**Background**

We supply recording systems to installers who fit out lecture rooms and dance studios. They need a remote pan-tilt head that carries a large-sensor camcorder on a wall, complete with its bracket. In these rooms only a concrete beam, 250 mm high under the ceiling, takes fixings. Below it, mirrors stand 120 mm out from the concrete and carry nothing.

**Goals**

- Carry 5 kg: a camcorder about 340 mm long and 225 mm high over its microphone, with 1/4-20 and 3/8-16 sockets 40 mm apart. Its balance point may lie 25 mm either way.
- Pan ±175° and tilt ±45°, from 0.01 to 30°/s. On the wall, at least 100° of pan to each side is enough.
- Return to a stored view within 0.1°.
- Hold the level lens at least 300 mm below the lowest fixing.
- Stay under 30 dB(A) at 1 m, because the camera's microphone is live.

**Constraints**

- 150 a year. Parts and assembly at most €1,900 without camera, with any tooling written off in the first year.
- At most 13 kg without camera, for two people on ladders.
- 24 V DC, 60 W at most including the camera, which takes 8.4 V at 2 A.
- RS-485 control on RJ45, SDI video on BNC, lens control on a 2.5 mm jack. The desk's stop button must cut both motors.
- The camera must not sink when power fails.
- People will grab it: 200 N down on the camera support, or 150 N down near the tip of the 10 mm accessory rod that our customers' clamps need in front.
- Indoors, 5 to 35 °C, with floor dust. Electronics must be serviceable from below with the head in place.

**Design reasoning**

**What the wall and the hand ask for**

The hand sets the structure, not the camera. 200 N plus 50 N of payload is 250 N, at whatever sideways offset I give the camera. The rod is worse for tilt, since it loads the gear directly. The beam sets the rest: fixings high, camera low, and nothing touching the mirrors.

**Where the camera sits**

The obvious place is on top of the head. With the tilt axis 70 mm below the housing's roof, a 13 mm plate and pad, and the centre of gravity at lens height, 79 mm above the camera's base, the mass stands 162 mm over the axis. At 45° that asks 50 N × 0.162 × 0.71 = 5.7 N m. Beside the head, on an L-shaped cradle, the camera's base can drop 9 mm below the axis and the lever falls to 70 mm. Even with the balance 30 mm out, tilt then needs 50 × (0.070 + 0.030) × 0.71 = 3.5 N m. I rate tilt at 5 N m, with 10 as peak.

The price is an offset of 122 mm from the pan axis, so the pan bearings see 250 × 0.122 = 30 N m. A matched pair of 30 × 47 × 9 angular contact bearings, 35 mm apart, turns that into about 870 N each, which is modest for them. The tilt shaft is 15 mm; at its outer bearing 250 N × 71.5 mm gives 54 MPa.

**Drop bracket and arm**

Two 40 mm square steel tubes, 865 mm long and 130 mm apart, hang from the beam on 160 mm stand-offs. Bolts and leads behind them take up to 24 mm, which, with the 6 mm wall plates, leaves about 22 mm to the mirrors. The level lens lies 385 mm under the lower fixings.

An aluminium arm puts the pan axis 300 mm in front of the uprights. The microphone's far corner sweeps about 360 mm, so a full ±175° would need a longer arm and about a sixth more moment. The brief accepts less on the wall, so I keep 300 mm and add a limit screw under the pedestal. It ends one way at 120°; the other still reaches 175°. I estimate 35 mm of air to the uprights there, to be checked on the first unit. Without the screw the head pans ±175° to its own pin.

Taking 120 N for arm, head and camera plus the hand, 320 N acts up to 442 mm from the uprights' middle: 141 N m. If one upright took it all, the section through the bolt holes would see about 80 MPa, so a 1.2 mm wall is enough. A 2 mm wall would add 2.5 kg and break the mass limit. At the wall, 320 N × 0.62 m over fixings 135 mm apart pulls about 740 N on each upper concrete screw.

**Holding still without a brake**

A belt drive alone would let the camera sink, or need a brake. A single-start worm with a lead angle of 3.6° locks itself. Module 1, 60 teeth, 38 mm centres: a stock set. Driven directly, 10 N m at 40% efficiency would ask 10 / 60 / 0.4 = 0.42 N m, more than a 0.4 N m stepper has standing still. A 20:60 belt ahead of the worm makes 180:1, and the motor gives 0.14 N m. 30°/s is then 900 rpm, and a full step is 0.01°. The belt should also take some of the step noise off the housing. The rubber gasket under the motor hardly can, as the motor's screws clamp steel rings through it.

Pan turns about 0.16 kg m². Reaching 30°/s in a quarter of a second takes 0.34 N m, against 2 rated and 4 peak. I run its motor at 0.3 A and the tilt motor at 0.6 A, for quiet.

Backlash would show as a jump in the picture. The worm's carrier therefore swings on a shoulder screw, and a 64 N spring, through levers of 21.5 and 37.5 mm, presses the worm into the wheel with about 36 N. The teeth push it out with that force at 3 N m. Beyond this it backs on to a pin, which opens roughly 0.1° of play. A balanced 5 kg camera asks 2.5 N m and stays below that.

Both axes use the same carrier, worm, pulleys and motor. The unit is built and tensioned on the bench.

**Getting leads through a turning head**

The pan spindle has an 18 mm bore for a capsule slip ring with twelve ways and one video coax. No lead twists with pan. Camera power, lens control and video end at sockets on the housing's back and loop from there to the camera.

**Making 150 a year**

Tooling is written off in one year. A casting die for the housing, at a guess €20,000, would put €130 on every head. So nothing has a die or mould:

- Pedestal, housing, carriers and cradle are milled from 6061, with each bearing pair's bore cut in one set-up.
- Spindle, shaft and spacers are turned from C45.
- Arm, control box and covers are laser-cut 5052. The arm's 3 mm skins are welded to a 6.35 mm plate.
- The head's cover tapers on all sides and would be awkward in sheet, so it is printed in PA12.

Worm sets, bearings, belts, motors, slip ring and sensors are catalogue parts.

**Cradle**

A dovetail plate on the camera slides in from the front until a sprung pin rises into its groove. It then moves ±30 mm for balance and is clamped by a jaw. The 10 mm rod sits 24 mm deep in the platform; 150 N at 63 mm gives 96 MPa at the socket's mouth.

**Assembly and service**

The whole pan drive hangs under the pedestal. A 90 mm wide window in the arm's top lets head and pedestal drop in as one unit, and four M6 screws from below hold it; a hatch closes the window behind. The three boards hang parts down under the arm's belly. Pull the rear terminal plugs, take off the tray, and every connector on the boards lies open. Supply and control leads run up behind one upright.

**Check against the brief**

- 5 kg payload: met; 3.5 N m needed against 5. Camera sockets: met; the plate has a screw for each, 40 mm apart.
- Pan ±175°, tilt ±45°: met by the head. On the wall, 120° one way and 175° the other against 100°.
- 0.01 to 30°/s: the ratio suits it; peak tilt torque at 900 rpm is to be tested.
- 0.1° repeat: to be tested. There are no encoders, only a home sensor on each axis, so a lost step goes unseen until the next homing. A grab at the rod during a tilt, 16.7 N m against a peak of 10, can cost many steps. The controller therefore passes the home sensors on its way to a stored view and corrects its count; the time this takes and the sensors' own repeatability are to be tested.
- Balance: met, ±30 mm against 25.
- Lens drop: met, 385 mm. Mirrors: met, about 22 mm clear. Beam: met; plates and leads fit within 200 mm of height.
- Noise: to be tested. If the motors' steps carry through the steel rings, their seats need rubber mounts.
- Mass: adding up the pieces gives about 11.6 kg without camera, under 13; to be weighed.
- 60 W: met. Motors 24 W, camera 17 W and the rest 4 W leave room for converter losses, behind a 2.5 A fuse.
- Interfaces and stop: met; the motors' supply runs through the stop loop.
- Service from below: met for the three boards.
- 5 to 35 °C: to be tested; the boards' warm air rises through openings in the belly into the arm.
- Holding without power: the lead angle locks at any friction above 0.063; creep under vibration is to be tested.
- 200 N on the support: met at the sections worked above. The wall plates see more than those: if they were 3.42 mm thick, 740 N × 23 mm between screw and tube, over their width of 50 mm, would be 175 MPa of the steel's 235. With the camera turned to one side, the upper screw on that side takes more than its half, so plates and concrete screws are to be tested with that load. Over people's heads that margin would be too thin, so the wall plates are 6 mm thick, which keeps them at 1,480 × 23 / 300 = 113 MPa even if one screw takes the whole pull. The concrete screws are 65 mm long and reach 59 mm into the beam; 55 would leave 49 mm, where size 8 commonly needs 50.
- 150 N on the rod: the rod holds, and its 150 × 0.111 = 16.7 N m put a thrust of 555 N on the worm. A downward pull sends that forward into the steel motor plate; the small 698 bearing in between has a static rating of about 900 N, of which at most half is commonly allowed as pure thrust: missed. The worm needs a bearing there that is rated for this thrust plus the disc springs' 200 N, which is then to be tested. The weak way is nose up, where only disc springs hold the worm, with about 200 N, or 6 N m. Beyond that it can shift 0.3 mm until they are flat, and the view moves 0.6° until the load goes. The brief's 200 N at the platform's rear edge, 48 mm behind the axis, already make 9.6 N m. The springs keep the bearings without play in normal use, but this stays open: either the worm gets a bearing fixed both ways, or the buyer must be asked whether a grab may move the view.
- Dust: felt rings at both joints; to be tested.
- €1,900: not costed; parts and assembly must be priced for 150 a year before release. The shared drive, stock gears and absence of tooling serve it.

design.py (build123d, millimetres) builds the pieces and their assembly, and ends with product, the parts list, where each made piece names the folder of its shop programs. Its other words: bodies: what moves as one, the first standing still; joins: how the copies of a body hold; joints: a tree, each at 0 in the pose drawn; holds_by: the pair that keeps a setting, or hand, or load; stops: copies that meet at the end of a range; couples: gears, screws, belts and cables; springs: their two ends; cables: drawn only; order: each copy with the way it comes from, and how far; show: about six seconds of the product at work; stands: false if it is held, hung or bolted down; mounted: what a wall, door or bench holds; carries: the load of its use; yearly: how many are made in a year; spec: the ratings, loads, sizes and flows of such a product; drives: what moves each axis; tools: tool points with their payload. Part 1 of 4:

FILE: design.py
"""Remote pan-tilt camcorder head on a wall arm and drop bracket."""
import functools
import math

from build123d import *


# ---- Axes. The pan axis is the z axis; the wall lies toward +x.
PAN_POSE, TILT_POSE = -15, -14
PAN_RANGE, TILT_RANGE = 175, 45
PAN_LIMITS, OVERRUN = (120, 135, 150), 1  # settings of the limit screw, of which this bracket takes the first
TILT_Z = 255

# ---- Stock and fasteners
THIN, THIN_BEND = 1.52, 1.6  # covers
STEEL_T = 1.9  # motor plates
SKIN, SKIN_BEND = 3.04, 4  # arm
PITCH = {3: 0.5, 4: 0.7, 5: 0.8, 6: 1, 8: 1.25}  # ISO 261 coarse
CLEAR = {3: 3.4, 4: 4.5, 5: 5.5, 6: 6.6, 8: 9}  # ISO 273 medium
HEX_KEY = {3: 2.5, 4: 3, 5: 4, 6: 5}
CAP_HEAD = {3: 5.5, 4: 7, 5: 8.5, 6: 10}  # ISO 4762
SUNK_HEAD = 2.24  # ISO 10642, times the thread
LEAD_IN = 0.5
SMALL_THREAD, SENSOR_THREAD, EDGE_THREAD = 8, 6, 12  # depths of blind threads
RELIEF = 1.5  # a thread's relief lies so many pitches under its diameter
SEAT_OVER, SEAT_UNDER = 0.008, 0.004  # k5 and h5 bearing seats
SLIP, REGISTER_PLAY, DOWEL_FIT = 0.02, 0.09, 0.02  # slip fits, the cheek's register, reamed dowel holes
DOWEL_D, DOWEL_L, DOWEL_SUNK = 4, 8, 4  # pressed to the bottom of their holes
SHOULDER_SCREW = {5: (4, 7, 9, 4), 8: (6, 9, 13, 5.5)}  # by shoulder: thread, its length, head, its height

# ---- Drop bracket
TUBE, TUBE_CORNER = 40, 3
TUBE_WALL, VENT_D = 1.2, 4
LADDER_X, LADDER_HEIGHT, UPRIGHT_PITCH = 300, 865, 130
RUNG_LENGTH = UPRIGHT_PITCH - TUBE
RUNG_Z = (370, 730)
STANDOFF_LENGTH, STANDOFF_Z = 160, (710, LADDER_HEIGHT - TUBE / 2)
WALL_X = LADDER_X + TUBE + STANDOFF_LENGTH
WALL_PLATE_W, WALL_PLATE_H, WALL_PLATE_T = 250, 50, 6
WALL_PLATE_SLOT = (RUNG_LENGTH - 10, 28)  # lightening, where the rung carries the load
ANCHOR_PITCH, ANCHOR_LENGTH, ANCHOR_THREAD, ANCHOR_HOLE = 216, 65, 10.3, 12  # size 8 concrete screws, outboard of the tubes
SLEEVE_D, SLEEVE_WALL, SLEEVE_HOLE = 12, 1.5, 12.2
BOLT_Z, BOLT_PITCH, BOLT_LENGTH, WASHER_T = 68, 96, 60, 1.6
RISER_Y, RISER_PITCH, RISER_CLIP_Z = -71.5, 5, (300, 460, 620)  # four leads are clipped behind the near upright

# ---- Wall arm
ARM_W, NOSE_X, ARM_TOP, ARM_UNDER = 120, -60, 137, 100
ARM_INSIDE = ARM_W - 2 * SKIN
TOP_KNEE, TOP_SLOPE, BELLY_KNEE, BELLY_SLOPE = 84, 10, 34, 14
ARM_PLATE_W, ARM_PLATE_H, ARM_PLATE_T = 160, 128, 6.35
ROOT_X = LADDER_X - ARM_PLATE_T
TOP_DROP = (ROOT_X - TOP_KNEE) * math.tan(math.radians(TOP_SLOPE))
BELLY_DROP = (ROOT_X - BELLY_KNEE) * math.tan(math.radians(BELLY_SLOPE))
BELLY_START = 19  # ahead of the belly, drivers reach the pedestal's screws and the limit screw from below
BELLY_END = math.hypot(ROOT_X - BELLY_KNEE, BELLY_DROP) - SKIN * math.tan(math.radians(BELLY_SLOPE))
DRIVE_WINDOW_W, DRIVE_WINDOW_END = 90, 55  # the head's whole pan drive drops in here; its end is measured from the knee
HATCH_W, HATCH_LIP, HATCH_END, HATCH_SCREWS = 110, 7.5, 62, (38, 101, 33)  # screws: pitches and middle
GROMMET_AT, GROMMET_HOLE, GROMMET_BORE = (56, 39), 24, 19
AIR_WAY_S, AIR_WAY_W = ((98, 148), (166, 216)), 76  # the boards' warm air rises into the arm
INLET_HOLE, INLET_BORE, INLET_Z = 18, 14, 22  # supply and stop leads pass the arm plate here
NOSE_COVER_Z = ARM_UNDER - THIN_BEND - THIN
NOSE_COVER_H, NOSE_COVER_END, TONGUE_END = 17, 32, 52
COVER_PLAY = 0.3  # a side, for welding, bending and powder
LAP_HALF = ARM_W / 2 + COVER_PLAY + THIN
NOSE_SCREW_X, SIDE_SCREW_UP = (-44, 18), 8

# ---- Control box: s runs down the belly from its knee, n stands square to it
BOX_S, BOX_DEPTH, BOX_LAP = (32, 222), 48, 14
BOX_SCREW_S = (50, 127, 204)
PANEL_FLANGE_N = (THIN + 2 - BOX_DEPTH, -2 * THIN - THIN_BEND)
PANEL_HANGERS = [(24, -48), (24, 48)]
PANEL_FLANGE, PANEL_SCREW_S, PANEL_SCREW_N = 18, 11, (-34, -12)
CLINCH_HOLE, STANDOFF_H, BOARD_T, BOARD_HOLE = 4.2, 10, 1.6, 3.2
BOARD_N = SKIN - STANDOFF_H  # the boards hang from the belly, parts down, so that every plug lies open with the tray off
BOARD_INSET = 5
BOARDS = {"connector": (30, 72), "main": (90, 104), "power": (56, 104)}  # length and width
BOARD_MIDDLES = {"connector": (50, -16), "main": (114, 0), "power": (191, 0)}
LAMP_AT, LAMP_HOLE = (-20, -14), 8
VIDEO_AT = (35, -19)
RJ45_Y, RJ45_W, RJ45_L, RJ45_H = 18, 15.2, 17.8, 13.5  # IEC 60603-7
RJ45_PEG_IN, RJ45_PEGS = 7.65, 11.43
TERMINAL_Y, TERMINAL_W, TERMINAL_L, TERMINAL_H = (-30, 30, 0), 9, 9.2, 7.2  # 3.81 pluggable terminals: supply, stop loop, line driver
XH_PITCH, XH_W, XH_H = 2.5, 5.8, 10  # JST XH
WAYS = {2: "Two", 3: "Three", 4: "Four", 5: "Five", 6: "Six"}
HEADERS = {  # board, ways, place on it; only the 24 V link has five ways
    "power in": ("main", 5, (39, -23)), "pan motor": ("main", 4, (30, 34)), "tilt motor": ("main", 4, (-4, 34)),
    "power out": ("power", 5, (-10, -23)),
    "pan sensor": ("main", 3, (-39, 32)), "tilt sensor": ("main", 3, (-39, -32)),
    "link": ("main", 6, (-28, -22)), "panel link": ("connector", 6, (10, -14)),
    "camera": ("power", 2, (-22, 12)), "lens": ("connector", 2, (-8, -20)), "lamp": ("connector", 2, (-8, -8)),
}
DRIVER_X, DRIVER_Z, DRIVER_T, DRIVER_FOOT = (243, 284), (9, 99), 16, 2.5
DRIVER_SCREW_X, DRIVER_SCREW_Z, DRIVER_SOCKET_X = 278, (57, 87), (253, 271)
LABEL_L, LABEL_W, LABEL_T = 46, 25, 0.2
DRIVER_LABEL_AT, BOX_LABEL_AT = (258, 68), (116, 0)
DRIVER_BUTTON_AT, DRIVER_BUTTON_D = (254, 22), 7
FERRITE_D, FERRITE_L, LENS_LEAD_D, FERRITE_RUN = 9, 20, 2.5, ((172, -10, 80), (150, -4, 112))

# ---- Worm drive, the same on both axes. The wheel turns about z and the worm lies along x at +y.
MODULE, TEETH, PRESSURE, BACKLASH, WORM_PD = 1, 60, 20, 0.01, 16  # the sprung mesh leaves only the grease film
LEAD = math.pi * MODULE  # a lead angle of 3.6 degrees, which locks itself
CENTRES = (MODULE * TEETH + WORM_PD) / 2
WORM_OD, WORM_ROOT, WHEEL_OD = WORM_PD + 2 * MODULE, WORM_PD - 2.5 * MODULE, MODULE * (TEETH + 3)
WORM_LENGTH, WORM_NECK, WHEEL_W = 27, 11, 10
THROAT_R, HOB_R = WORM_PD / 2 - MODULE, WORM_PD / 2 + 1.5 * MODULE
WORM_BEARING, PAN_BEARING, TILT_BEARING = (8, 19, 6), (30, 47, 9), (15, 32, 9)  # 698, 7906, 7002
CAP_BORE, CAP_SCREWS, CAP_SIZE = 15, 18, 26
# Two disc springs in series hold the worm's bearings against the motor's plate with 180 to 220 N, above the rated thrust of 167 N.
DISC_OD, DISC_BORE, DISC_T, DISC_FITTED, DISC_ROOM_D = 18, 9.2, 0.45, 0.6, 18.5  # DIN 2093 C 18, 1.05 high when free
CARRIER_END, CARRIER_GAP, CARRIER_TAIL = 25, 18.5, -30
CARRIER_FRONT, CARRIER_BAR, CARRIER_STEP, CARRIER_BACK = CENTRES - CAP_SIZE / 2, 48.5, 52, (58, 63)
SEAT_FLOOR, DISC_FLOOR = -CARRIER_END - 0.4, -CARRIER_END - 2 * DISC_FITTED
MOUNT = 14  # from the wheel's middle to the carrier's seat
# The carrier swings on a shoulder screw that stands on the pitch line, where the worm's thrust has no lever.
PIVOT_AT, PIVOT_SCREW_D, PIVOT_THREAD, LUG_R = (-37.5, MODULE * TEETH / 2), 8, 10.5, 6.5
KEEPER_AT, KEEPER_D, KEEPER_HOLE = (19, 57.5), 5, 6  # a second one keeps its free end on the seat
SHOULDER_L, WAVE_T = 20, 0.5
LUG_Z = MOUNT - SHOULDER_L + WAVE_T
# The mesh spring's 64 N press the worm on both flanks with 36 N and take up the pivot's play.
# Over 3 N m the carrier backs on to the pin inside the spring: the mesh screw is run in solid, turned back 15 degrees and locked.
MESH_AT, MESH_SCREW, MESH_PIN, MESH_GAP = (51.5, 7), (8, 10), (3, 10), 0.05
MESH_SPRING, MESH_POCKET_D, MESH_FLOOR = (1.1, 6.4, 4, 12.6, MESH_PIN[1] + MESH_GAP), 6.8, -22  # wire, outside, coils, free, fitted
BLOCK_X, BLOCK_W, BLOCK_Z, CARRIER_THREAD = (-43, CARRIER_TAIL - 1), 25, 1, 8.2  # the mesh screw's abutment
BLOCK_SCREWS = [(sum(BLOCK_X) / 2, MESH_AT[0] + y) for y in (-8, 8)]
FLAG_T, FLAG_TOP = 2.28, 17
HUB_TOP = FLAG_TOP - FLAG_T
PAN_HUB, TILT_HUB = 42, 28
KEY_W, KEY_L, KEY_SHAFT, KEY_HUB = 5, 14, 3, 2.3  # DIN 6885 B: its square end drives the flag too
KEY_Z = FLAG_TOP - 0.2 - KEY_L / 2
PAN_NUT, TILT_NUT = (25, 1.5, 38, 8.2), (12, 1, 22, 5.4)  # thread, pitch, outside, height
SENSOR_SEAT, SENSOR_HOLE_R, SENSOR_HOLES, SENSOR_FLANGE = 22.5, 11, 19, 3
PAN_SENSOR_R, PAN_SENSOR_ANGLE, TILT_SENSOR_R = 31, 135, 23
PAN_FLAG_R, PAN_TAB_R, PAN_TAB_W, TILT_FLAG_R, TILT_FLAG_GAP = 35, 39.3, 2.8, 30, 60  # the gap in degrees
PAN_TAB_ROOT = 2
PAN_STOP_R, PAN_STOP_D, PAN_STOP_L, PAN_STOP_SUNK, LIMIT_SCREW = 38, 3, 16, 7, (5, 10)
RIB_W, RIB_TIP, RIB_Z = 6, -15, 6.5  # the tilt stop, a rib of the housing with a buffer on each side
BUFFER_L, BUFFER_W, BUFFER_T = 13, 10, 1.5
FOOT_X, FOOT_T, FOOT_Z = (-29, -14.5), 6, FLAG_TOP - BUFFER_W  # the tilt flag's feet
FLAG_HUB, FLAG_CORNER, TILT_FLAG_PLAY = 23, 3.3, 0.1

# ---- Belt stage and motors
BELT_PITCH, BELT_W, BELT_BACK, BELT_LINE = 2, 6, 0.5, 0.25  # 2GT
SMALL_TEETH, LARGE_TEETH = 20, 60
PULLEY_X, TEETH_X, SET_SCREW_X, FLAT = 28, (35, 43), 31.5, 0.5
PAN_SPAN, PAN_BELT_ANGLE, TILT_SPAN, TILT_BELT_ANGLE = 68.8, 12, 46.2, 28  # belts 220 and 176 long
MOTOR_SIZE, MOTOR_L, MOTOR_HOLES, MOTOR_PILOT, MOTOR_SHAFT, MOTOR_SHAFT_L = 42.3, 40, 31, 22, 5, 20  # NEMA 17
MOTOR_THREAD, TENSION, MOTOR_PLUG = 4.5, 1.5, (-10, 5)
GASKET_T, LIMITER_D, LIMITER_T = 1.2, 6, 1  # the screws clamp steel rings, which leave the gasket squeezed by a sixth
MOTOR_FACE = CARRIER_END - LIMITER_T
TILT_MOTOR_AT = (-TILT_SPAN * math.sin(math.radians(TILT_BELT_ANGLE)), -TILT_SPAN * math.cos(math.radians(TILT_BELT_ANGLE)))

# ---- Pedestal and pan spindle
BASE_X, BASE_W, BASE_T, BASE_CORNER = (-52, 76), 116, 12, 8
BASE_BOLTS = (80, 102, 6)  # pitches and middle
CONE_FOOT, CONE_CORNER, CONE_TAPER, CONE_BLEND, PEDESTAL_H = 88, 22, 13, 3, 58
PAN_WHEEL_Z = ARM_TOP - MOUNT
SPIGOT, PAN_SPACER, RING_WALL = 1, 26, 2
LAND_W, LAND_PLAY = 2, 0.4  # a land centres each inner spacer in the outer one until the shaft comes
CLAMP_GAP = 0.4  # under collar and retainer, so that their spigots always clamp the outer rings
PAN_SEAT = PEDESTAL_H - SPIGOT - 2 * PAN_BEARING[2] - PAN_SPACER
FLAG_ROOM_D, POCKET_CORNER = 86, 3.5
CORE_R, CORE_W, CORE_TOP, CORE_ARC = 32, 10.4, 31, (-68, 276)  # start and sweep in degrees
COLLAR_D, COLLAR_H = 66, 17.5
COLLAR_LIP, COLLAR_PCD, RETAINER_T, FELT_T, FELT_W, FELT_SQUEEZE = 2, 54, 4, 2, 4, 0.6
PAN_FLANGE_D, PAN_FLANGE_PCD, FLANGE_T, PILOT_D, PILOT_H, SPINDLE_BORE = 56, 44, 6, 24, 3, 18
NUT_SHOULDER = -3
SLIP_RING_L, SLIP_RING_FLANGE, STUB_D, STUB_L, STUB_FLAT, SLIP_SCREW_Z = 36, (22.5, 1.5), 12, 8, 5, 80
GUIDE_D, GUIDE_PLAY, GUIDE_SLIT, GUIDE_ARM, GUIDE_ANGLE = 16.4, 0.4, 4.5, 10, 225
GUIDE_Z, GUIDE_POST_R, GUIDE_SCREW_PITCH, GUIDE_SEAT = (100, 107.5), 48.6, 12, 6

# ---- Head: origin where the axes cross, -x forward, +y toward the camera
HEAD_L, HEAD_Z, HEAD_CORNER = 116, (-42, 70), 14
HEAD_Y, HEAD_EDGE = (-30, 36), 1.5
HEAD_WALL, HEAD_FLOOR, ROOM_CORNER = 3, 8, 22
COVER_STRAIGHT, COVER_DEPTH, COVER_FACE_L, COVER_FACE_Z, COVER_FACE_CORNER = 14, 36, 74, (-40, 48), 10
COVER_WALL, COVER_SCREW_IN, COVER_SEAT = 2.5, 7, 5
TILT_WHEEL_Y, TILT_SEAT, TILT_SPACER = 6, 20, 11
ROOM_X, ROOM_FLOOR = HEAD_L / 2 - HEAD_WALL, HEAD_Z[0] + HEAD_FLOOR
PAD_EDGE, PIVOT_PAD, INNER_BOSS_R, LOBE_CORNER = 45, (-29, 21), TILT_SENSOR_R - 1.5, 8.5
BOSS_D, BOSS_PCD = 52, 41
BOSS_TOP = TILT_SEAT + 2 * TILT_BEARING[2] + TILT_SPACER + SPIGOT
TILT_FLANGE_D, TILT_FLANGE_PCD, FLANGE_SUNK = 40, 29, 3
TILT_FLANGE_TOP = BOSS_TOP + RETAINER_T + 1 + FLANGE_T
PAN_FLANGE_TOP = TILT_Z + HEAD_Z[0] - PAN_WHEEL_Z
RIM, BACK = HEAD_Y[0] - TILT_WHEEL_Y, HEAD_Y[1] - TILT_WHEEL_Y
SOCKETS = {"lens": (-20, -8), "power": (-6, -8), "video": (11, -21)}
BNC_THREAD, JACK_THREAD, LENS_THREAD = (9.525, 0.794), (8, 1), (6, 0.5)  # 3/8-32 UNEF, M8 x 1, M6 x 0.5
SOCKET_THREADS, SOCKET_DEPTH = {"video": BNC_THREAD, "power": JACK_THREAD, "lens": LENS_THREAD}, 12
BNC_D, BNC_L, BNC_PLUG_L = 9.6, 12, 28  # IEC 61169-8

# ---- Cradle
CHEEK_T, CHEEK_R, CRADLE_L, REBATE = 8, 26, 96, 1.5
CHEEK_Y = TILT_WHEEL_Y + TILT_FLANGE_TOP - FLANGE_SUNK
PLATFORM_Z, CAMERA_Y = (-32, -17), 122
PLATFORM_Y = CHEEK_Y + CHEEK_T - REBATE
PLATFORM_SCREW_X = (-40, -20, 20, 40)
DOVETAIL_W, DOVETAIL_H, DOVETAIL_ANGLE = 50, 5, 60
DOVETAIL_IN = DOVETAIL_H / math.tan(math.radians(DOVETAIL_ANGLE))
SLIDE_Z = PLATFORM_Z[1] - DOVETAIL_H
DECK_Z = (PLATFORM_Z[0] + SLIDE_Z) / 2
JAW_L, JAW_T, JAW_GAP, JAW_HEEL, JAW_SCREWS = 60, 12, 0.5, 1.5, 36
JAW_Y = CAMERA_Y + DOVETAIL_W / 2 - 4
PLATE_X, PLATE_T, PAD_T = (-46, 74), 12, 1
PLATE_LAND, PLATE_GROOVE = 1, DOVETAIL_H + 0.5  # the plate's flanks run between these heights
PLATE_EDGE, PLATE_NECK = (DOVETAIL_W / 2 - z * DOVETAIL_IN / DOVETAIL_H for z in (PLATE_LAND, PLATE_GROOVE))
FLARE, FLARE_ANGLE, RAMP_H, RAMP_ANGLE = 2, 30, 3.2, 20  # lead-ins at both ends of the dovetail, and the plate's ramps for the catch
FLARE_SLOPE, RAMP_L = math.tan(math.radians(FLARE_ANGLE)), RAMP_H / math.tan(math.radians(RAMP_ANGLE))
BALANCE, CATCH_Y, CATCH_W, CATCH_DEPTH = 30, -14, 5, 3.5
KEEL_END, KEEL_Y, KEEL_Z = 9, 100, -38  # under the platform, round the rod's socket and the catch
CATCH_NOSE, CATCH_GUIDE, CATCH_STEM, CATCH_STUD, CATCH_STROKE = (4, 3), (8.85, -4.5, -0.5), 5, 9, 3.5  # heights from the plate's bed
CATCH_SPRING = (0.6, 7, 5, 14, 9.5)  # 4.5 to 8 N
CATCH_BORES = [(9, CATCH_GUIDE[1] - CATCH_STROKE), (7.6, CATCH_GUIDE[1] - CATCH_SPRING[4]), (5.2, KEEL_Z - SLIDE_Z)]
CAMERA_SCREWS = {"quarter": (0, 6.35, 1.27, 6.8), "three-eighths": (40, 9.525, 1.588, 10)}  # ISO 1222: x, thread, pitch, hole
CAMERA_SCREW_HEAD, CAMERA_SCREW_SEAT, CAMERA_SCREW_OUT = 14, 5, 4.5
ROD_D, ROD_L = 10, 66
ROD_SOCKET, ROD_HOLE, ROD_GROOVE = 24, 10.1, (8.5, -16, -10)  # a set screw bears in the groove
ROD_Z = SLIDE_Z - 2.5 - ROD_D / 2  # the camera plate slides over it
ROD_SCREW_X = -CRADLE_L / 2 - sum(ROD_GROOVE[1:]) / 2
CAMERA_Z = SLIDE_Z + PLATE_T + PAD_T

# ---- Camcorder: origin on its base under the tilt axis
CAMERA_W, CAMERA_FRONT, LENS_Z = 92, -42, 79
CAMERA_SIDE = [(CAMERA_FRONT, 0), (96, 0), (98, 24), (122, 50), (124, 82), (112, 136), (-12, 134), (CAMERA_FRONT, 120)]
HANDLE_W = 22
HANDLE_SIDE = [(-34, 120), (-12, 120), (-22, 150), (-32, 177), (42, 186), (57, 157), (57, 125), (78, 125), (76, 162), (50, 200), (-18, 201), (-62, 208), (-62, 182), (-50, 172)]
AUDIO_X, AUDIO_Z, AUDIO_W = (-118, -52), (180, 207), 40
MIC_X, MIC_Y, MIC_Z, MIC_D, MIC_BODY = (-210, -119), 36, 203, 40, 21
SCREEN_X, SCREEN_Y, SCREEN_Z = (-106, -90), (-160, -72), (142, 184)
LENS_STEPS = [(60, 10), (63, 34), (61, 38), (65, 68), (62, 72), (66, 82)]
HOOD_D, HOOD_END, PETAL, GLASS_D = 80, 132, 22, 54
BAYONET_D, PIVOT_D = 46, 8


# ---- Frames and patterns
def polar(radius, angle):
    return radius * math.cos(math.radians(angle)), radius * math.sin(math.radians(angle))


def bolt_circle(diameter):
    return [polar(diameter / 2, angle) for angle in (45, 135, 225, 315)]


def corners(length, width, x=0, y=0):
    return [(x + i * length / 2, y + j * width / 2) for i, j in ((-1, -1), (1, -1), (1, 1), (-1, 1))]


def flat_of(place, points):
    return [tuple((place * Pos(*point)).position)[:2] for point in points]


def board_holes(name):
    return corners(*(size - 2 * BOARD_INSET for size in BOARDS[name]))


FLIP = Rot(180, 0, 0)
TO_X, FROM_X = Location(Plane.YZ), Location(Plane.YZ) * FLIP  # z along +x, along -x
TO_Y, FROM_Y = Rot(-90, 0, 0), Rot(90, 0, 0)
BELLY = Pos(BELLY_KNEE, 0, ARM_UNDER) * Rot(0, BELLY_SLOPE, 0)
SLOPE = Pos(TOP_KNEE, 0, ARM_TOP) * Rot(0, TOP_SLOPE, 0)
HEAD = Pos(0, 0, TILT_Z) * Rot(0, 0, PAN_POSE)
CRADLE = HEAD * Rot(0, TILT_POSE, 0)
CAMERA = CRADLE * Pos(0, CAMERA_Y, CAMERA_Z)
PAN_DRIVE = Pos(0, 0, PAN_WHEEL_Z) * Rot(0, 0, -90)
TILT_DRIVE = HEAD * Location(Plane((0, TILT_WHEEL_Y, 0), x_dir=(-1, 0, 0), z_dir=(0, 1, 0)))
PAN_SHAFT, TILT_SHAFT = Pos(0, 0, PAN_WHEEL_Z) * Rot(0, 0, PAN_POSE), TILT_DRIVE * Rot(0, 0, TILT_POSE)
DRIVES = (PAN_DRIVE, TILT_DRIVE)
WORM_AXES = [drive * Pos(0, CENTRES) * TO_X for drive in DRIVES]
WORMS = [axis * Rot(0, 0, 180 + TEETH * pose) for axis, pose in zip(WORM_AXES, (PAN_POSE, TILT_POSE))]
PAN_MOTOR = Pos(*polar(PAN_SPAN, -PAN_BELT_ANGLE)) * Rot(0, 0, -BELLY_SLOPE)
BELTS = [WORM_AXES[0] * Rot(0, 0, -PAN_BELT_ANGLE), WORM_AXES[1] * Rot(0, 0, -90 - TILT_BELT_ANGLE)]
MOTORS = [WORM_AXES[0] * PAN_MOTOR, WORM_AXES[1] * Pos(*TILT_MOTOR_AT)]
PAN_SENSOR = Rot(0, 0, PAN_SENSOR_ANGLE) * Pos(PAN_SENSOR_R, 0)
SENSOR_SCREWS = [(SENSOR_HOLE_R, side * SENSOR_HOLES / 2) for side in (-1, 1)]
SENSORS = [Pos(0, 0, PAN_WHEEL_Z + SENSOR_SEAT) * PAN_SENSOR * FLIP, TILT_DRIVE * Pos(TILT_SENSOR_R, 0, SENSOR_SEAT) * FLIP]
PAN_SENSOR_SCREWS, TILT_SENSOR_SCREWS = flat_of(PAN_SENSOR, SENSOR_SCREWS), flat_of(Pos(TILT_SENSOR_R, 0), SENSOR_SCREWS)
PAN_PIVOT, PAN_CARRIER_SCREWS = flat_of(PAN_DRIVE, [PIVOT_AT]), flat_of(PAN_DRIVE, [KEEPER_AT, *BLOCK_SCREWS])
PAN_STOP_AT = polar(PAN_STOP_R, PAN_SENSOR_ANGLE + 90)
LIMIT_LEAD = OVERRUN + math.degrees(math.asin((PAN_TAB_W + LIMIT_SCREW[0]) / 2 / PAN_STOP_R))
LIMIT_HOLES = [polar(PAN_STOP_R, PAN_SENSOR_ANGLE - 90 - limit - LIMIT_LEAD) for limit in PAN_LIMITS]
GUIDE, GUIDE_SCREWS = Rot(0, 0, GUIDE_ANGLE), [(GUIDE_POST_R, side * GUIDE_SCREW_PITCH / 2) for side in (-1, 1)]
SPINDLE_TOP = PAN_FLANGE_TOP + PILOT_H
STUB_Z = PAN_WHEEL_Z + SPINDLE_TOP - SLIP_RING_L - STUB_L
COVER_SCREWS = corners(HEAD_L - 2 * COVER_SCREW_IN, HEAD_Z[1] - HEAD_Z[0] - 2 * COVER_SCREW_IN, 0, sum(HEAD_Z) / 2)
ARM_BOLTS = corners(UPRIGHT_PITCH, BOLT_PITCH, 0, BOLT_Z)
SIDE_SCREWS = [(x, ARM_UNDER + SIDE_SCREW_UP) for x in NOSE_SCREW_X] + [tuple((BELLY * Pos(s, 0, SIDE_SCREW_UP)).position)[::2] for s in BOX_SCREW_S]
DRIVER_SCREWS = [(DRIVER_SCREW_X, z) for z in DRIVER_SCREW_Z]
BOARD_AT = {name: BELLY * Pos(s, y, BOARD_N) * FLIP for name, (s, y) in BOARD_MIDDLES.items()}
BOARD_POSTS = [(s + x, middle + y) for name, (s, middle) in BOARD_MIDDLES.items() for x, y in board_holes(name)]
PANEL = BELLY * Pos(BOX_S[0], 0) * TO_X
HEADER_AT = {name: BOARD_AT[board] * Pos(x, y, BOARD_T) for name, (board, ways, (x, y)) in HEADERS.items()}
RJ45 = BOARD_AT["connector"] * Pos(-BOARDS["connector"][0] / 2, RJ45_Y, BOARD_T) * Rot(0, 0, 180)
TERMINALS = [BOARD_AT["power"] * Pos(BOARDS["power"][0] / 2, y, BOARD_T) for y in TERMINAL_Y]
HEAD_SOCKET = {name: HEAD * Pos(HEAD_L / 2, y, z) * TO_X for name, (y, z) in SOCKETS.items()}
PANEL_VIDEO = PANEL * Pos(*VIDEO_AT) * FLIP
DRIVER = Pos(0, -ARM_W / 2) * FROM_Y
DRIVER_SOCKETS = [Pos(x, DRIVER_Z[1], DRIVER_FOOT + DRIVER_T / 2) * TO_Y for x in DRIVER_SOCKET_X]
SCREEN_PIVOT = Pos(sum(SCREEN_X) / 2 - 4, -AUDIO_W / 2, sum(AUDIO_Z) / 2) * FROM_Y
CAMERA_SOCKET = Pos(122, -22, 66) * TO_X


# ---- Sketch helpers
def span(x, y, radius=0, plane=Plane.XY):
    """A rectangle between two x and two y."""
    with BuildSketch(plane) as sketch:
        with Locations((sum(x) / 2, sum(y) / 2)):
            if radius:
                RectangleRounded(x[1] - x[0], y[1] - y[0], radius)
            else:
                Rectangle(x[1] - x[0], y[1] - y[0])
    return sketch.sketch


def about(size, middle=0):
    return middle - size / 2, middle + size / 2


def level(z):
    return Plane.XY.offset(z)


def outline(points, plane=Plane.XZ, radius=0):
    """A closed polygon, its corners rounded if a radius is given."""
    area = sum(a[0] * b[1] - b[0] * a[1] for a, b in zip(points, [*points[1:], points[0]]))
    with BuildSketch(plane) as sketch:
        Polygon(*(points if area > 0 else points[::-1]), align=None)
        if radius:
            fillet(sketch.vertices(), radius)
    return sketch.sketch


def folded(points, thickness, radius, plane):
    """The section of a bent sheet, from its outer face; the points run anticlockwise."""
    with BuildSketch(plane) as sketch:
        with BuildLine():
            FilletPolyline(*points, radius=radius + thickness)
            offset(amount=thickness, side=Side.LEFT)
        make_face()
    return sketch.sketch


def stepped(start, *steps, inside=False, edge=LEAD_IN):
    """The (r, z) line of a shaft or bore from (diameter, end) steps, with a lead-in on each open corner."""
    way, points = -1 if inside else 1, []
    for k, (diameter, end) in enumerate(steps):
        r = diameter / 2
        before, after = (min(edge, way * (r - steps[i][0] / 2)) if 0 <= i < len(steps) else edge for i in (k - 1, k + 1))
        points += [(r - way * before, start), (r, start + before)] if before > 0 else [(r, start)]
        points += [(r, end - after), (r - way * after, end)] if after > 0 else [(r, end)]
        start = end
    return points


def half_section(outside, inside=None):
    return outline([*outside, *(inside or [(0, outside[0][1]), (0, outside[-1][1])])[::-1]])


def ring_lines(outside, inside, length, edge=0.3):
    return stepped(0, (outside, length), edge=edge), stepped(0, (inside, length), inside=True, edge=edge)


def landed_lines(bearing, length):
    sleeve, land = bearing[0] + 2 * RING_WALL, bearing[1] - 2 * RING_WALL - LAND_PLAY
    return stepped(0, (sleeve, (length - LAND_W) / 2), (land, (length + LAND_W) / 2), (sleeve, length), edge=0.3), ring_lines(sleeve, bearing[0] + 0.1, length)[1]


def bearing_bore(diameter, start, seat, mouth):
    """Shoulder bore, seat and lead-in."""
    r = diameter / 2
    return half_section([(r - RING_WALL, start), (r - RING_WALL, seat), (r, seat), (r, mouth - 0.3), (r + 0.3, mouth)])


def keyed_bore(diameter, play=0):
    with BuildSketch() as sketch:
        Circle((diameter + play) / 2)
        Rectangle(diameter / 2 + KEY_HUB, KEY_W + play, align=(Align.MIN, Align.CENTER))
    return sketch.sketch


def circles(points, diameter, plane=Plane.XY):
    with BuildSketch(plane) as sketch:
        with Locations(*points):
            Circle(diameter / 2)
    return sketch.sketch


def hexagon(flats, z):
    with BuildSketch(level(z)) as sketch:
        RegularPolygon(flats / 2, 6, major_radius=False)
    return sketch.sketch


def tube_section():
    return span(about(TUBE), about(TUBE), TUBE_CORNER) - span(about(TUBE - 2 * TUBE_WALL), about(TUBE - 2 * TUBE_WALL), TUBE_CORNER - TUBE_WALL)


CUT, CENTRE = Mode.SUBTRACT, [(0, 0)]
STANDING = (Align.CENTER, Align.CENTER, Align.MIN)

# ---- Turned outlines: outside, then bore
PAN_SHOULDER, TILT_SHOULDER = PAN_BEARING[0] + 2 * RING_WALL, TILT_BEARING[0] + 2 * RING_WALL
PAN_LOWER = MOUNT + PAN_SEAT
SPINDLE_LINES = (  # the load turns with the spindle, so its seats are a push fit
    stepped(-WHEEL_W / 2 - PAN_NUT[3] - 0.8, (PAN_NUT[0], NUT_SHOULDER - 2 * PAN_NUT[1]), (PAN_NUT[0] - RELIEF * PAN_NUT[1], NUT_SHOULDER), (PAN_BEARING[0] - SLIP, PAN_LOWER - 1),
            (PAN_BEARING[0] - SEAT_UNDER, MOUNT + PEDESTAL_H - SPIGOT), (PAN_SHOULDER, PAN_FLANGE_TOP - FLANGE_T), (PAN_FLANGE_D, PAN_FLANGE_TOP), (PILOT_D - SLIP, PAN_FLANGE_TOP + PILOT_H)),
    stepped(-WHEEL_W / 2 - PAN_NUT[3] - 0.8, (SPINDLE_BORE, PAN_FLANGE_TOP + PILOT_H), inside=True, edge=1))
TILT_SHAFT_LINES = (
    stepped(-WHEEL_W / 2 - TILT_NUT[3] - 1.6, (TILT_NUT[0], NUT_SHOULDER - 2 * TILT_NUT[1]), (TILT_NUT[0] - RELIEF * TILT_NUT[1], NUT_SHOULDER), (TILT_BEARING[0] - SLIP, TILT_SEAT - 1),
            (TILT_BEARING[0] + SEAT_OVER, BOSS_TOP - SPIGOT), (TILT_SHOULDER, TILT_FLANGE_TOP - FLANGE_T), (TILT_FLANGE_D - REGISTER_PLAY, TILT_FLANGE_TOP)), None)
WORM_SHOULDERS = about(2 * (CARRIER_END - WORM_BEARING[2]))
WORM_STEPS = [(WORM_BEARING[0] + SEAT_OVER, WORM_SHOULDERS[0]), (WORM_NECK, -WORM_LENGTH / 2), (WORM_OD, WORM_LENGTH / 2), (WORM_NECK, WORM_SHOULDERS[1]),
              (WORM_BEARING[0] + SEAT_OVER, CARRIER_END + 1), (WORM_BEARING[0] - SLIP, TEETH_X[1])]
COLLAR_LINES = (
    stepped(-SPIGOT, (PAN_BEARING[1] - 0.1, CLAMP_GAP), (COLLAR_D, COLLAR_H), edge=0.3),
    stepped(-SPIGOT, (PAN_BEARING[1] - 2 * RING_WALL, 0), (PAN_SHOULDER + 1, RETAINER_T - FELT_T), (PAN_SHOULDER + 2 * FELT_W, RETAINER_T), (COLLAR_D - 2 * COLLAR_LIP, COLLAR_H), inside=True, edge=0.3))
RETAINER_LINES = (
    stepped(-SPIGOT, (TILT_BEARING[1] - 0.1, CLAMP_GAP), (BOSS_D, RETAINER_T), edge=0.3),
    stepped(-SPIGOT, (TILT_BEARING[1] - 2 * RING_WALL, 0), (TILT_SHOULDER + 1, RETAINER_T - FELT_T), (TILT_SHOULDER + 2 * FELT_W, RETAINER_T), inside=True, edge=0.3))
ROD_LINES = (stepped(-ROD_SOCKET, (ROD_D, ROD_L)), None)
CATCH_END, CATCH_RELIEF = KEEL_Z - SLIDE_Z, 1.5
CATCH_LINES = (stepped(CATCH_END - CATCH_STUD, (4, CATCH_END - CATCH_RELIEF), (4 - RELIEF * PITCH[4], CATCH_END), (CATCH_STEM, CATCH_GUIDE[1]), CATCH_GUIDE[::2], CATCH_NOSE, edge=0.3), None)
SPACER_LINES = {  # inner and outer are ground to one length side by side, which keeps the preload of the matched bearings
    "pan outer": ring_lines(PAN_BEARING[1] - 0.1, PAN_BEARING[1] - 2 * RING_WALL, PAN_SPACER),
    "pan inner": landed_lines(PAN_BEARING, PAN_SPACER),
    "pan flag": ring_lines(PAN_SHOULDER, PAN_BEARING[0] + 0.1, PAN_LOWER - FLAG_TOP),
    "tilt outer": ring_lines(TILT_BEARING[1] - 0.1, TILT_BEARING[1] - 2 * RING_WALL, TILT_SPACER),
    "tilt inner": landed_lines(TILT_BEARING, TILT_SPACER),
    "tilt flag": ring_lines(TILT_SHOULDER, TILT_BEARING[0] + 0.1, TILT_SEAT - FLAG_TOP),
}


# ---- Drop bracket
def make_upright():
    bolts = [(0, BOLT_Z + side * BOLT_PITCH / 2) for side in (-1, 1)]
    with BuildPart() as upright:
        extrude(tube_section(), LADDER_HEIGHT)
        extrude(circles(bolts, CLEAR[8], Plane.YZ), -TUBE, mode=CUT)
        extrude(circles(bolts, SLEEVE_HOLE, Plane.YZ), TUBE, mode=CUT)
    return upright.part


def vented_tube(length):
    with BuildPart() as tube:
        extrude(tube_section(), length)
        extrude(circles([(0, length / 2)], VENT_D, Plane.YZ), TUBE, mode=CUT)  # weld vent
    return tube.part


def make_rung():
    return vented_tube(RUNG_LENGTH)


def make_stand_off():
    return vented_tube(STANDOFF_LENGTH)


def make_wall_plate():
    with BuildPart() as plate:
        extrude(span(about(WALL_PLATE_W), about(WALL_PLATE_H), 20), WALL_PLATE_T)
        extrude(circles([(x, 0) for x in about(ANCHOR_PITCH)], ANCHOR_HOLE), WALL_PLATE_T, mode=CUT)
        with BuildSketch():
            SlotOverall(*WALL_PLATE_SLOT)
        extrude(amount=WALL_PLATE_T, mode=CUT)
    return plate.part


def make_crush_sleeve():
    with BuildPart() as sleeve:
        Cylinder(SLEEVE_D / 2, TUBE - TUBE_WALL, align=STANDING)
        Hole(SLEEVE_D / 2 - SLEEVE_WALL)
    return sleeve.part


# ---- Wall arm
def make_arm_plate():
    with BuildPart() as plate:
        extrude(span(about(ARM_PLATE_W), about(ARM_PLATE_H), 6), ARM_PLATE_T)
        with GridLocations(UPRIGHT_PITCH, BOLT_PITCH, 2, 2):
            Hole(CLEAR[8] / 2)
        with Locations((0, INLET_Z - BOLT_Z)):
            Hole(INLET_HOLE / 2)
    return plate.part


def make_arm_side():
    with BuildPart() as side:
        with BuildSketch() as profile:
            Polygon((NOSE_X, ARM_UNDER), (BELLY_KNEE, ARM_UNDER), (ROOT_X, ARM_UNDER - BELLY_DROP), (ROOT_X, ARM_TOP - TOP_DROP), (TOP_KNEE, ARM_TOP), (NOSE_X, ARM_TOP), align=None)
            fillet(profile.vertices().sort_by_distance((NOSE_X, ARM_TOP))[0], SKIN + SKIN_BEND)
        extrude(amount=SKIN)
        with Locations(*SIDE_SCREWS, *DRIVER_SCREWS):
            Hole(3 / 2)  # M3
    return side.part


def make_arm_top():
    """Front, deck and sloping back in one strip; z = 0 is the deck's underside."""
    line = [(ROOT_X, SKIN - TOP_DROP), (TOP_KNEE, SKIN), (NOSE_X, SKIN), (NOSE_X, SKIN + ARM_UNDER - ARM_TOP - 1)]
    back = Plane(Pos(0, 0, SKIN - ARM_TOP) * SLOPE)
    with BuildPart() as top:
        extrude(folded(line, SKIN, SKIN_BEND, Plane.XZ), ARM_INSIDE / 2, both=True)
        extrude(span((-DRIVE_WINDOW_W / 2, TOP_KNEE + 10), about(DRIVE_WINDOW_W), 2), SKIN, both=True, mode=CUT)
        extrude(span((0, DRIVE_WINDOW_END), about(DRIVE_WINDOW_W), 2, back), 2 * SKIN, both=True, mode=CUT)
        extrude(circles(corners(*BASE_BOLTS), CLEAR[6]), SKIN, mode=CUT)
        extrude(circles(corners(*HATCH_SCREWS), 3, back), 2 * SKIN, both=True, mode=CUT)  # M3
    return top.part


def make_motor_hatch():
    """Closes the arm's top behind the pedestal."""
    knee = -THIN * math.tan(math.radians(TOP_SLOPE / 2))
    lip = polar(HATCH_LIP, 180 + TOP_SLOPE)
    with BuildPart() as hatch:
        extrude(folded([(HATCH_END, THIN), (knee, THIN), (knee + lip[0], THIN + lip[1])], THIN, THIN_BEND, Plane.XZ), HATCH_W / 2, both=True)
        extrude(circles(corners(*HATCH_SCREWS), CLEAR[3]), THIN, mode=CUT)
    return hatch.part


def make_arm_belly():
    with BuildPart() as belly:
        extrude(span((BELLY_START, BELLY_END), about(ARM_INSIDE)), SKIN)
        for ends in AIR_WAY_S:
            extrude(span(ends, about(AIR_WAY_W), 10), SKIN, mode=CUT)
        with Locations(GROMMET_AT):
            Hole(GROMMET_HOLE / 2)
        with Locations(*BOARD_POSTS, *PANEL_HANGERS):
            Hole(CLINCH_HOLE / 2)
    return belly.part


def channel(height):
    """The section of a cover that laps over both sides of the arm."""
    return [(-LAP_HALF, height), (-LAP_HALF, 0), (LAP_HALF, 0), (LAP_HALF, height)]


def make_nose_cover():
    """Grease cover under the pan worm; its tongue reaches the belly."""
    with BuildPart() as cover:
        extrude(folded(channel(NOSE_COVER_H), THIN, THIN_BEND, Plane.YZ.offset(NOSE_X)), NOSE_COVER_END - NOSE_X, dir=(1, 0, 0))
        extrude(span((NOSE_COVER_END - 5, TONGUE_END), about(ARM_INSIDE - 2), 2), THIN)
        extrude(circles([(x, z - NOSE_COVER_Z) for x, z in SIDE_SCREWS[:2]], CLEAR[3], Plane.XZ), ARM_W, both=True, mode=CUT)
    return cover.part


# ---- Control box
def make_box_tray():
    """A plain cover: nothing is wired to it."""
    front, back = BOX_S
    fold = THIN + THIN_BEND
    relief = fold + THIN
    with BuildPart() as tray:
        extrude(folded(channel(BOX_DEPTH + BOX_LAP), THIN, THIN_BEND, Plane.YZ.offset(front)), back - front, dir=(1, 0, 0))
        extrude(span((back - relief, back), about(2 * ARM_W)), relief, mode=CUT)  # corner reliefs
        extrude(folded([(back - 2 * relief, 0), (back, 0), (back, 2 * relief)], THIN, THIN_BEND, Plane.XZ), ARM_W / 2 - fold, both=True)
        extrude(span(about(ARM_W - 1.6), (relief, BOX_DEPTH - 0.5), plane=Plane.YZ.offset(back)), -THIN)
        for y in TERMINAL_Y:
            extrude(span(about(TERMINAL_W + 3, y), (BOX_DEPTH + BOARD_N - 14, BOX_DEPTH + BOARD_N - 0.6), 1, Plane.YZ.offset(back)), -THIN, mode=CUT)
        screws = [(s, BOX_DEPTH + SIDE_SCREW_UP) for s in BOX_SCREW_S] + [(front + PANEL_SCREW_S, BOX_DEPTH + n) for n in PANEL_SCREW_N]
        extrude(circles(screws, CLEAR[3], Plane.XZ), ARM_W, both=True, mode=CUT)
    return tray.part


def make_connector_panel():
    """x across the box, y along n, z into the box."""
    half, floor, (low, high) = ARM_W / 2, THIN - BOX_DEPTH, PANEL_FLANGE_N
    with BuildPart() as panel:
        extrude(folded([(-half, PANEL_FLANGE), (-half, 0), (half, 0), (half, PANEL_FLANGE)], THIN, THIN_BEND, Plane.XZ.offset(-high)), high - low, dir=(0, -1, 0))
        extrude(span(about(ARM_W - 10), (floor + 0.3, floor + 5), 1), THIN)
        extrude(folded([(0, BELLY_START - BOX_S[0]), (0, THIN), (high - 2, THIN)], THIN, THIN_BEND, Plane.YZ), ARM_INSIDE / 2 - 1, both=True)  # hangs from the belly
        extrude(circles([(y, s - BOX_S[0]) for s, y in PANEL_HANGERS], CLEAR[3], Plane.XZ), THIN, mode=CUT)
        extrude(circles([LAMP_AT], LAMP_HOLE), THIN, mode=CUT)
        extrude(circles([VIDEO_AT], BNC_D + 0.1), THIN, mode=CUT)
        extrude(span(about(RJ45_W - 1, RJ45.position.Y), (BOARD_N - BOARD_T - RJ45_H, BOARD_N - BOARD_T), 1), THIN, mode=CUT)
        extrude(circles([(n, PANEL_SCREW_S) for n in PANEL_SCREW_N], CLINCH_HOLE, Plane.YZ), ARM_W, both=True, mode=CUT)
    return panel.part


def bare_board(name, *pegs):
    with BuildPart() as board:
        extrude(span(*map(about, BOARDS[name])), BOARD_T)
        with Locations(*board_holes(name), *pegs):
            Hole(BOARD_HOLE / 2)
    return board.part


def make_connector_board():
    return bare_board("connector", *[(RJ45_PEG_IN - BOARDS["connector"][0] / 2, y) for y in about(RJ45_PEGS, RJ45_Y)])


def make_main_board():
    return bare_board("main")


def make_power_board():
    return bare_board("power")


# ---- Worm unit
def worm_line():
    """Cones take the feather edges off the thread's ends."""
    line = stepped(-CARRIER_END, *WORM_STEPS)
    crest = (WORM_LENGTH - WORM_OD + WORM_NECK) / 2
    shaft = [(r, z) for r, z in line if r <= WORM_NECK / 2]
    return [*(p for p in shaft if p[1] < 0), (WORM_OD / 2, -crest), (WORM_OD / 2, crest), *(p for p in shaft if p[1] > 0)]


def make_worm():
    """Single start, right hand, hardened and ground."""
    flank = math.tan(math.radians(PRESSURE))
    gap = [(r, side * (LEAD / 4 + (r - WORM_PD / 2) * flank)) for r, side in ((WORM_ROOT / 2, -1), (WORM_OD / 2 + 0.3, -1), (WORM_OD / 2 + 0.3, 1), (WORM_ROOT / 2, 1))]
    with BuildPart() as turn:
        sweep(outline(gap), Edge.make_helix(LEAD, LEAD, WORM_PD / 2), is_frenet=True)
    turns = math.ceil(WORM_LENGTH / 2 / LEAD + 0.5)
    with BuildPart() as worm:
        revolve(Rot(0, 0, 90) * half_section(worm_line()), Axis.Z)
        for k in range(-turns, turns):
            with Locations((0, 0, k * LEAD)):
                add(turn.part, mode=CUT)
        extrude(span((WORM_BEARING[0] / 2 - FLAT, WORM_OD), about(WORM_OD), plane=level(PULLEY_X)), TEETH_X[0] - PULLEY_X, mode=CUT)  # set screw flat
    return worm.part


def gap_section(z):
    """The gap that the worm's thread rolls out of the wheel, z from its middle."""
    pitch_r, slope = MODULE * TEETH / 2, math.tan(math.radians(PRESSURE))
    root, tip = CENTRES - math.sqrt(HOB_R ** 2 - z ** 2), WHEEL_OD / 2

    def flank(y, side):
        r = math.hypot(CENTRES - y, z)
        x = side * (LEAD / 4 + BACKLASH / 2 - (r - WORM_PD / 2) * slope) + MODULE / 2 * math.asin(z / r)
        touch = (pitch_r - y) / (side * slope * (CENTRES - y) / r + MODULE / 2 * z / r ** 2)
        return polar(math.hypot(touch, y), 180 / TEETH + math.degrees(math.atan2(touch, y) - (touch - x) / pitch_r))

    right, left = ([flank(y, side) for y in (root, (root + tip) / 2, tip)] for side in (-1, 1))
    with BuildSketch(level(z)) as gap:
        with BuildLine():
            ThreePointArc(*right)
            Line(right[2], left[2])
            ThreePointArc(*left[::-1])
            Line(left[0], right[0])
        make_face()
    return gap.sketch


@functools.cache
def toothed_rim():
    """Throated teeth that bear on the worm along a line: 150 MPa at 5 N m and 215 at 10, where the bronze bears 425. A tooth lies on +x."""
    with BuildPart() as gap:
        loft([gap_section(k * (WHEEL_W + 0.4) / 4) for k in range(-2, 3)])
    with BuildPart() as rim:
        Cylinder(WHEEL_OD / 2, WHEEL_W)
        Torus(CENTRES, THROAT_R, mode=CUT)
        with PolarLocations(0, TEETH):
            add(gap.part, mode=CUT)
    return rim.part


def worm_wheel(hub, bore):
    rim = toothed_rim()
    with BuildPart() as wheel:
        add(rim)
        revolve(half_section(stepped(0, (hub, HUB_TOP), edge=0.3)), Axis.Z)
        revolve(half_section(stepped(-WHEEL_W / 2, (bore, HUB_TOP), inside=True)), Axis.Z, mode=CUT)
        extrude(span((0, bore / 2 + KEY_HUB), about(KEY_W)), HUB_TOP, both=True, mode=CUT)
    return wheel.part


def make_worm_carrier():
    (x, y), low = PIVOT_AT, -CAP_SIZE / 2
    neck, seat = (CARRIER_TAIL, y + LUG_R), WORM_BEARING[1] / 2
    room = [(-CARRIER_GAP - 2, CARRIER_FRONT), (-CARRIER_GAP, CARRIER_FRONT + 2), (-CARRIER_GAP, CARRIER_BAR)]  # its mouth clears the wheel
    bore = [(DISC_ROOM_D / 2, DISC_FLOOR), (DISC_ROOM_D / 2, SEAT_FLOOR), (seat, SEAT_FLOOR), (seat, CARRIER_END - 0.3), (seat + 0.3, CARRIER_END)]
    with BuildPart() as carrier:
        with BuildSketch(level(MOUNT)) as plan:
            with BuildLine():
                Polyline((x, y - LUG_R), *room, *[(-u, v) for u, v in room[::-1]], (CARRIER_END, CARRIER_FRONT), (CARRIER_END, CARRIER_BACK[1]),
                         (KEEPER_AT[0] - KEEPER_HOLE, CARRIER_BACK[1]), (CARRIER_TAIL, CARRIER_BACK[0]), neck, (x, y + LUG_R))
                ThreePointArc((x, y + LUG_R), (x - LUG_R, y), (x, y - LUG_R))
            make_face()
            fillet([plan.vertices().sort_by_distance(corner)[0] for corner in (neck, room[2], (CARRIER_GAP, CARRIER_BAR))], POCKET_CORNER)
        extrude(amount=MOUNT - low, dir=(0, 0, -1))
        extrude(span((CARRIER_TAIL, CARRIER_END), (CARRIER_STEP, CARRIER_BACK[1]), plane=level(low)), LUG_Z - low, mode=CUT)
        extrude(span((x - LUG_R, CARRIER_TAIL), (0, CARRIER_STEP), plane=level(low)), LUG_Z - low, mode=CUT)
        revolve(Pos(0, CENTRES) * TO_X * half_section(bore), Axis((0, CENTRES, 0), (1, 0, 0)), mode=CUT)  # H7 for 698
        extrude(circles(corners(CAP_SCREWS, CAP_SCREWS, CENTRES), 3, Plane.YZ.offset(CARRIER_END)), -SMALL_THREAD, mode=CUT)  # M3
        extrude(circles([PIVOT_AT], PIVOT_SCREW_D), MOUNT, both=True, mode=CUT)  # H7
        extrude(circles([KEEPER_AT], KEEPER_HOLE), MOUNT, both=True, mode=CUT)
        extrude(circles([MESH_AT], MESH_POCKET_D, Plane.YZ.offset(CARRIER_TAIL)), MESH_FLOOR - CARRIER_TAIL, mode=CUT)
    return carrier.part


def make_mesh_block():
    """Carries the pan drive's mesh screw; on tilt a corner of the housing does."""
    with BuildPart() as block:
        extrude(span(BLOCK_X, about(BLOCK_W, MESH_AT[0]), 2, level(BLOCK_Z)), MOUNT - BLOCK_Z)
        extrude(circles(BLOCK_SCREWS, CLEAR[4]), MOUNT, mode=CUT)
        extrude(circles([MESH_AT], MESH_SCREW[0], Plane.YZ), BLOCK_X[0], mode=CUT)  # M8
    return block.part


def coil_spring(wire, outside, coils, free, fitted):
    return flat_ring(outside, outside - 2 * wire, fitted)


def make_mesh_spring():
    return coil_spring(*MESH_SPRING)

def motor_seat(profile, motor):
    """Bearing cap and slotted seat of a motor in one; the slots run along the motor's x."""
    with BuildPart() as plate:
        extrude(outline(profile, Plane.XY, 3), STEEL_T)
        Hole(CAP_BORE / 2)
        with GridLocations(CAP_SCREWS, CAP_SCREWS, 2, 2):
            Hole(CLEAR[3] / 2)
        with BuildSketch():
            with Locations(motor):
                SlotCenterToCenter(2 * TENSION, MOTOR_PILOT + 0.5)
                with GridLocations(MOTOR_HOLES, MOTOR_HOLES, 2, 2):
                    SlotCenterToCenter(2 * TENSION, CLEAR[3])
        extrude(amount=STEEL_T, mode=CUT)
    return plate.part


def make_motor_plate():
    """For the tilt motor."""
    half = CAP_SIZE / 2
    (left, right), (low, high) = about(MOTOR_SIZE, TILT_MOTOR_AT[0]), about(MOTOR_SIZE + 2 * TENSION, TILT_MOTOR_AT[1])
    return motor_seat([(half, half), (-half, half), (-half, high), (left, high), (left, low), (right, low), (half, high - half)], Pos(*TILT_MOTOR_AT) * Rot(0, 0, 90))


def make_motor_bracket():
    """For the pan motor."""
    cap, seat = corners(CAP_SIZE, CAP_SIZE), flat_of(PAN_MOTOR, corners(MOTOR_SIZE + 2 * TENSION, MOTOR_SIZE))
    return motor_seat([cap[3], cap[0], cap[1], *seat], PAN_MOTOR)


def make_motor_gasket():
    with BuildPart() as gasket:
        extrude(span(about(MOTOR_SIZE - 1), about(MOTOR_SIZE - 1), 5), GASKET_T)
        Hole(MOTOR_PILOT / 2 + 0.25)
        with GridLocations(MOTOR_HOLES, MOTOR_HOLES, 2, 2):
            Hole(LIMITER_D / 2)
    return gasket.part


# ---- Pan joint
def pedestal_core():
    """Lightening round the bearing boss; it leaves metal at the stops."""
    with BuildSketch() as sketch:
        with BuildLine(mode=Mode.PRIVATE):
            arc = CenterArc((0, 0), CORE_R, *CORE_ARC)
        SlotArc(arc, CORE_W)
    return sketch.sketch


def make_pedestal():
    room, core = SENSOR_SEAT - MOUNT, pedestal_core()
    with BuildPart() as pedestal:
        extrude(span(BASE_X, about(BASE_W), BASE_CORNER), BASE_T)
        extrude(span(about(CONE_FOOT), about(CONE_FOOT), CONE_CORNER, level(BASE_T)), PEDESTAL_H - BASE_T, taper=CONE_TAPER)
        deck = pedestal.faces().filter_by(Plane.XY).sort_by(Axis.Z)[1]
        fillet(deck.inner_wires()[0].edges(), CONE_BLEND)
        revolve(bearing_bore(PAN_BEARING[1], 0, PAN_SEAT, PEDESTAL_H), Axis.Z, mode=CUT)  # H7 for 7906
        with BuildSketch():  # room for flag, sensor, pulley and belt
            Circle(FLAG_ROOM_D / 2)
            add(PAN_SENSOR * span((0, 17), about(SENSOR_HOLES + 10), POCKET_CORNER))
            add(span((0, CENTRES + 26), (-TEETH_X[1] - 2, 2 - TEETH_X[0]), POCKET_CORNER))
        extrude(amount=room, mode=CUT)
        extrude(core, CORE_TOP, mode=CUT)
        extrude(circles(corners(*BASE_BOLTS), 6), BASE_T, mode=CUT)  # M6
        extrude(circles(PAN_CARRIER_SCREWS, 4), CARRIER_THREAD, mode=CUT)  # M4
        extrude(circles(PAN_PIVOT, 6), PIVOT_THREAD, mode=CUT)  # M6
        extrude(circles(flat_of(GUIDE, GUIDE_SCREWS), 3), SMALL_THREAD, mode=CUT)  # M3
        extrude(circles(LIMIT_HOLES, 4, level(room)), CARRIER_THREAD, mode=CUT)  # M4
        extrude(circles(PAN_SENSOR_SCREWS, 3, level(room)), SENSOR_THREAD, mode=CUT)  # M3
        extrude(circles([PAN_STOP_AT], PAN_STOP_D - DOWEL_FIT, level(room)), PAN_STOP_SUNK, mode=CUT)
        extrude(circles(bolt_circle(COLLAR_PCD), 3, level(PEDESTAL_H)), -SMALL_THREAD, mode=CUT)  # M3
    return pedestal.part


def key_seat(shaft):
    with BuildSketch(Plane.YZ.offset(shaft / 2 - KEY_SHAFT)) as sketch:
        with Locations((0, KEY_Z)):
            SlotCenterToCenter(KEY_L, KEY_W, rotation=90)
    return sketch.sketch


def make_pan_spindle():
    with BuildPart() as spindle:
        revolve(half_section(*SPINDLE_LINES), Axis.Z)
        extrude(key_seat(PAN_BEARING[0]), KEY_W, mode=CUT)
        extrude(circles(bolt_circle(PAN_FLANGE_PCD), CLEAR[5], level(PAN_FLANGE_TOP)), -FLANGE_T, mode=CUT)
        extrude(circles([(0, -PAN_FLANGE_PCD / 2)], DOWEL_D - DOWEL_FIT, level(PAN_FLANGE_TOP)), -DOWEL_SUNK, mode=CUT)
        extrude(circles([(0, SLIP_SCREW_Z)], 4, Plane.YZ), PAN_SHOULDER, mode=CUT)  # M4
    return spindle.part


def make_cable_guide():
    """Stands in the spindle without touching it, and holds the slip ring's stub still; the leads are laid in through its slit."""
    (low, high), top = GUIDE_Z, STUB_Z + STUB_L - 1.5
    with BuildPart() as guide:
        revolve(half_section(stepped(low, (GUIDE_D, top))), Axis.Z)
        extrude(span((0, GUIDE_POST_R), about(GUIDE_ARM), plane=level(low)), high - low)
        with BuildSketch(level(low)):
            with Locations((GUIDE_POST_R, 0)):
                SlotCenterToCenter(GUIDE_SCREW_PITCH, GUIDE_ARM, rotation=90)
        extrude(amount=ARM_TOP - low)
        revolve(half_section(stepped(low, (STUB_D + GUIDE_PLAY, top), inside=True)), Axis.Z, mode=CUT)
        land, wall = STUB_FLAT + GUIDE_PLAY / 2, STUB_D / 2 + GUIDE_PLAY
        extrude(outline([(wall, STUB_Z - 2), (wall, top - LEAD_IN), (land, top - 2), (land, STUB_Z)]), STUB_D / 3, both=True)  # meets the stub's flat
        extrude(span((-GUIDE_D, 0), about(GUIDE_SLIT), plane=level(low)), top - low, mode=CUT)
        extrude(span(about(GUIDE_ARM - 1), about(30, low), 4, Plane.YZ), -GUIDE_D, mode=CUT)  # the leads bend out here
        extrude(circles(GUIDE_SCREWS, CLEAR[3]), ARM_TOP, mode=CUT)
        extrude(circles(GUIDE_SCREWS, CAP_HEAD[3] + 0.7), ARM_TOP - GUIDE_SEAT, mode=CUT)
    return guide.part


def make_collar():
    """Retains the pan bearings, holds the felt and laps over the spindle's flange against dust."""
    with BuildPart() as collar:
        revolve(half_section(*COLLAR_LINES), Axis.Z)
        extrude(circles(bolt_circle(COLLAR_PCD), CLEAR[3]), RETAINER_T, mode=CUT)
    return collar.part


def turned(lines):
    with BuildPart() as piece:
        revolve(half_section(*lines), Axis.Z)
    return piece.part


def make_pan_outer_spacer():
    return turned(SPACER_LINES["pan outer"])


def make_pan_inner_spacer():
    return turned(SPACER_LINES["pan inner"])


def make_pan_flag_spacer():
    return turned(SPACER_LINES["pan flag"])


def make_pan_flag():
    """A half moon tells the sensor which side of home the head is on; its tab meets the stop pin and the limit screw."""
    with BuildPart() as flag:
        with BuildSketch() as sketch:
            Circle(PAN_FLAG_R)
            with Locations(Rot(0, 0, PAN_SENSOR_ANGLE - 90)):
                Rectangle(2 * PAN_FLAG_R, 2 * PAN_FLAG_R, align=(Align.MAX, Align.CENTER), mode=CUT)
                Rectangle(PAN_TAB_R, PAN_TAB_W, align=(Align.MIN, Align.CENTER))
            fillet(sketch.vertices().sort_by_distance(polar(PAN_FLAG_R, PAN_SENSOR_ANGLE - 90))[:2], PAN_TAB_ROOT)
            Circle(PAN_HUB / 2 + 1)
            add(keyed_bore(PAN_BEARING[0], 0.15), mode=CUT)
        extrude(amount=FLAG_T)
    return flag.part


def flat_ring(outside, inside, thickness):
    with BuildPart() as ring:
        Cylinder(outside / 2, thickness, align=STANDING)
        Hole(inside / 2)
    return ring.part


def make_pan_felt():
    return flat_ring(PAN_SHOULDER + 2 * FELT_W, PAN_SHOULDER - 2 * FELT_SQUEEZE, FELT_T)


# ---- Head
def head_room(plane, inset=0):
    wall = HEAD_WALL + inset
    return span(about(HEAD_L - 2 * wall), (HEAD_Z[0] + HEAD_FLOOR + inset, HEAD_Z[1] - wall), ROOM_CORNER - inset, plane)
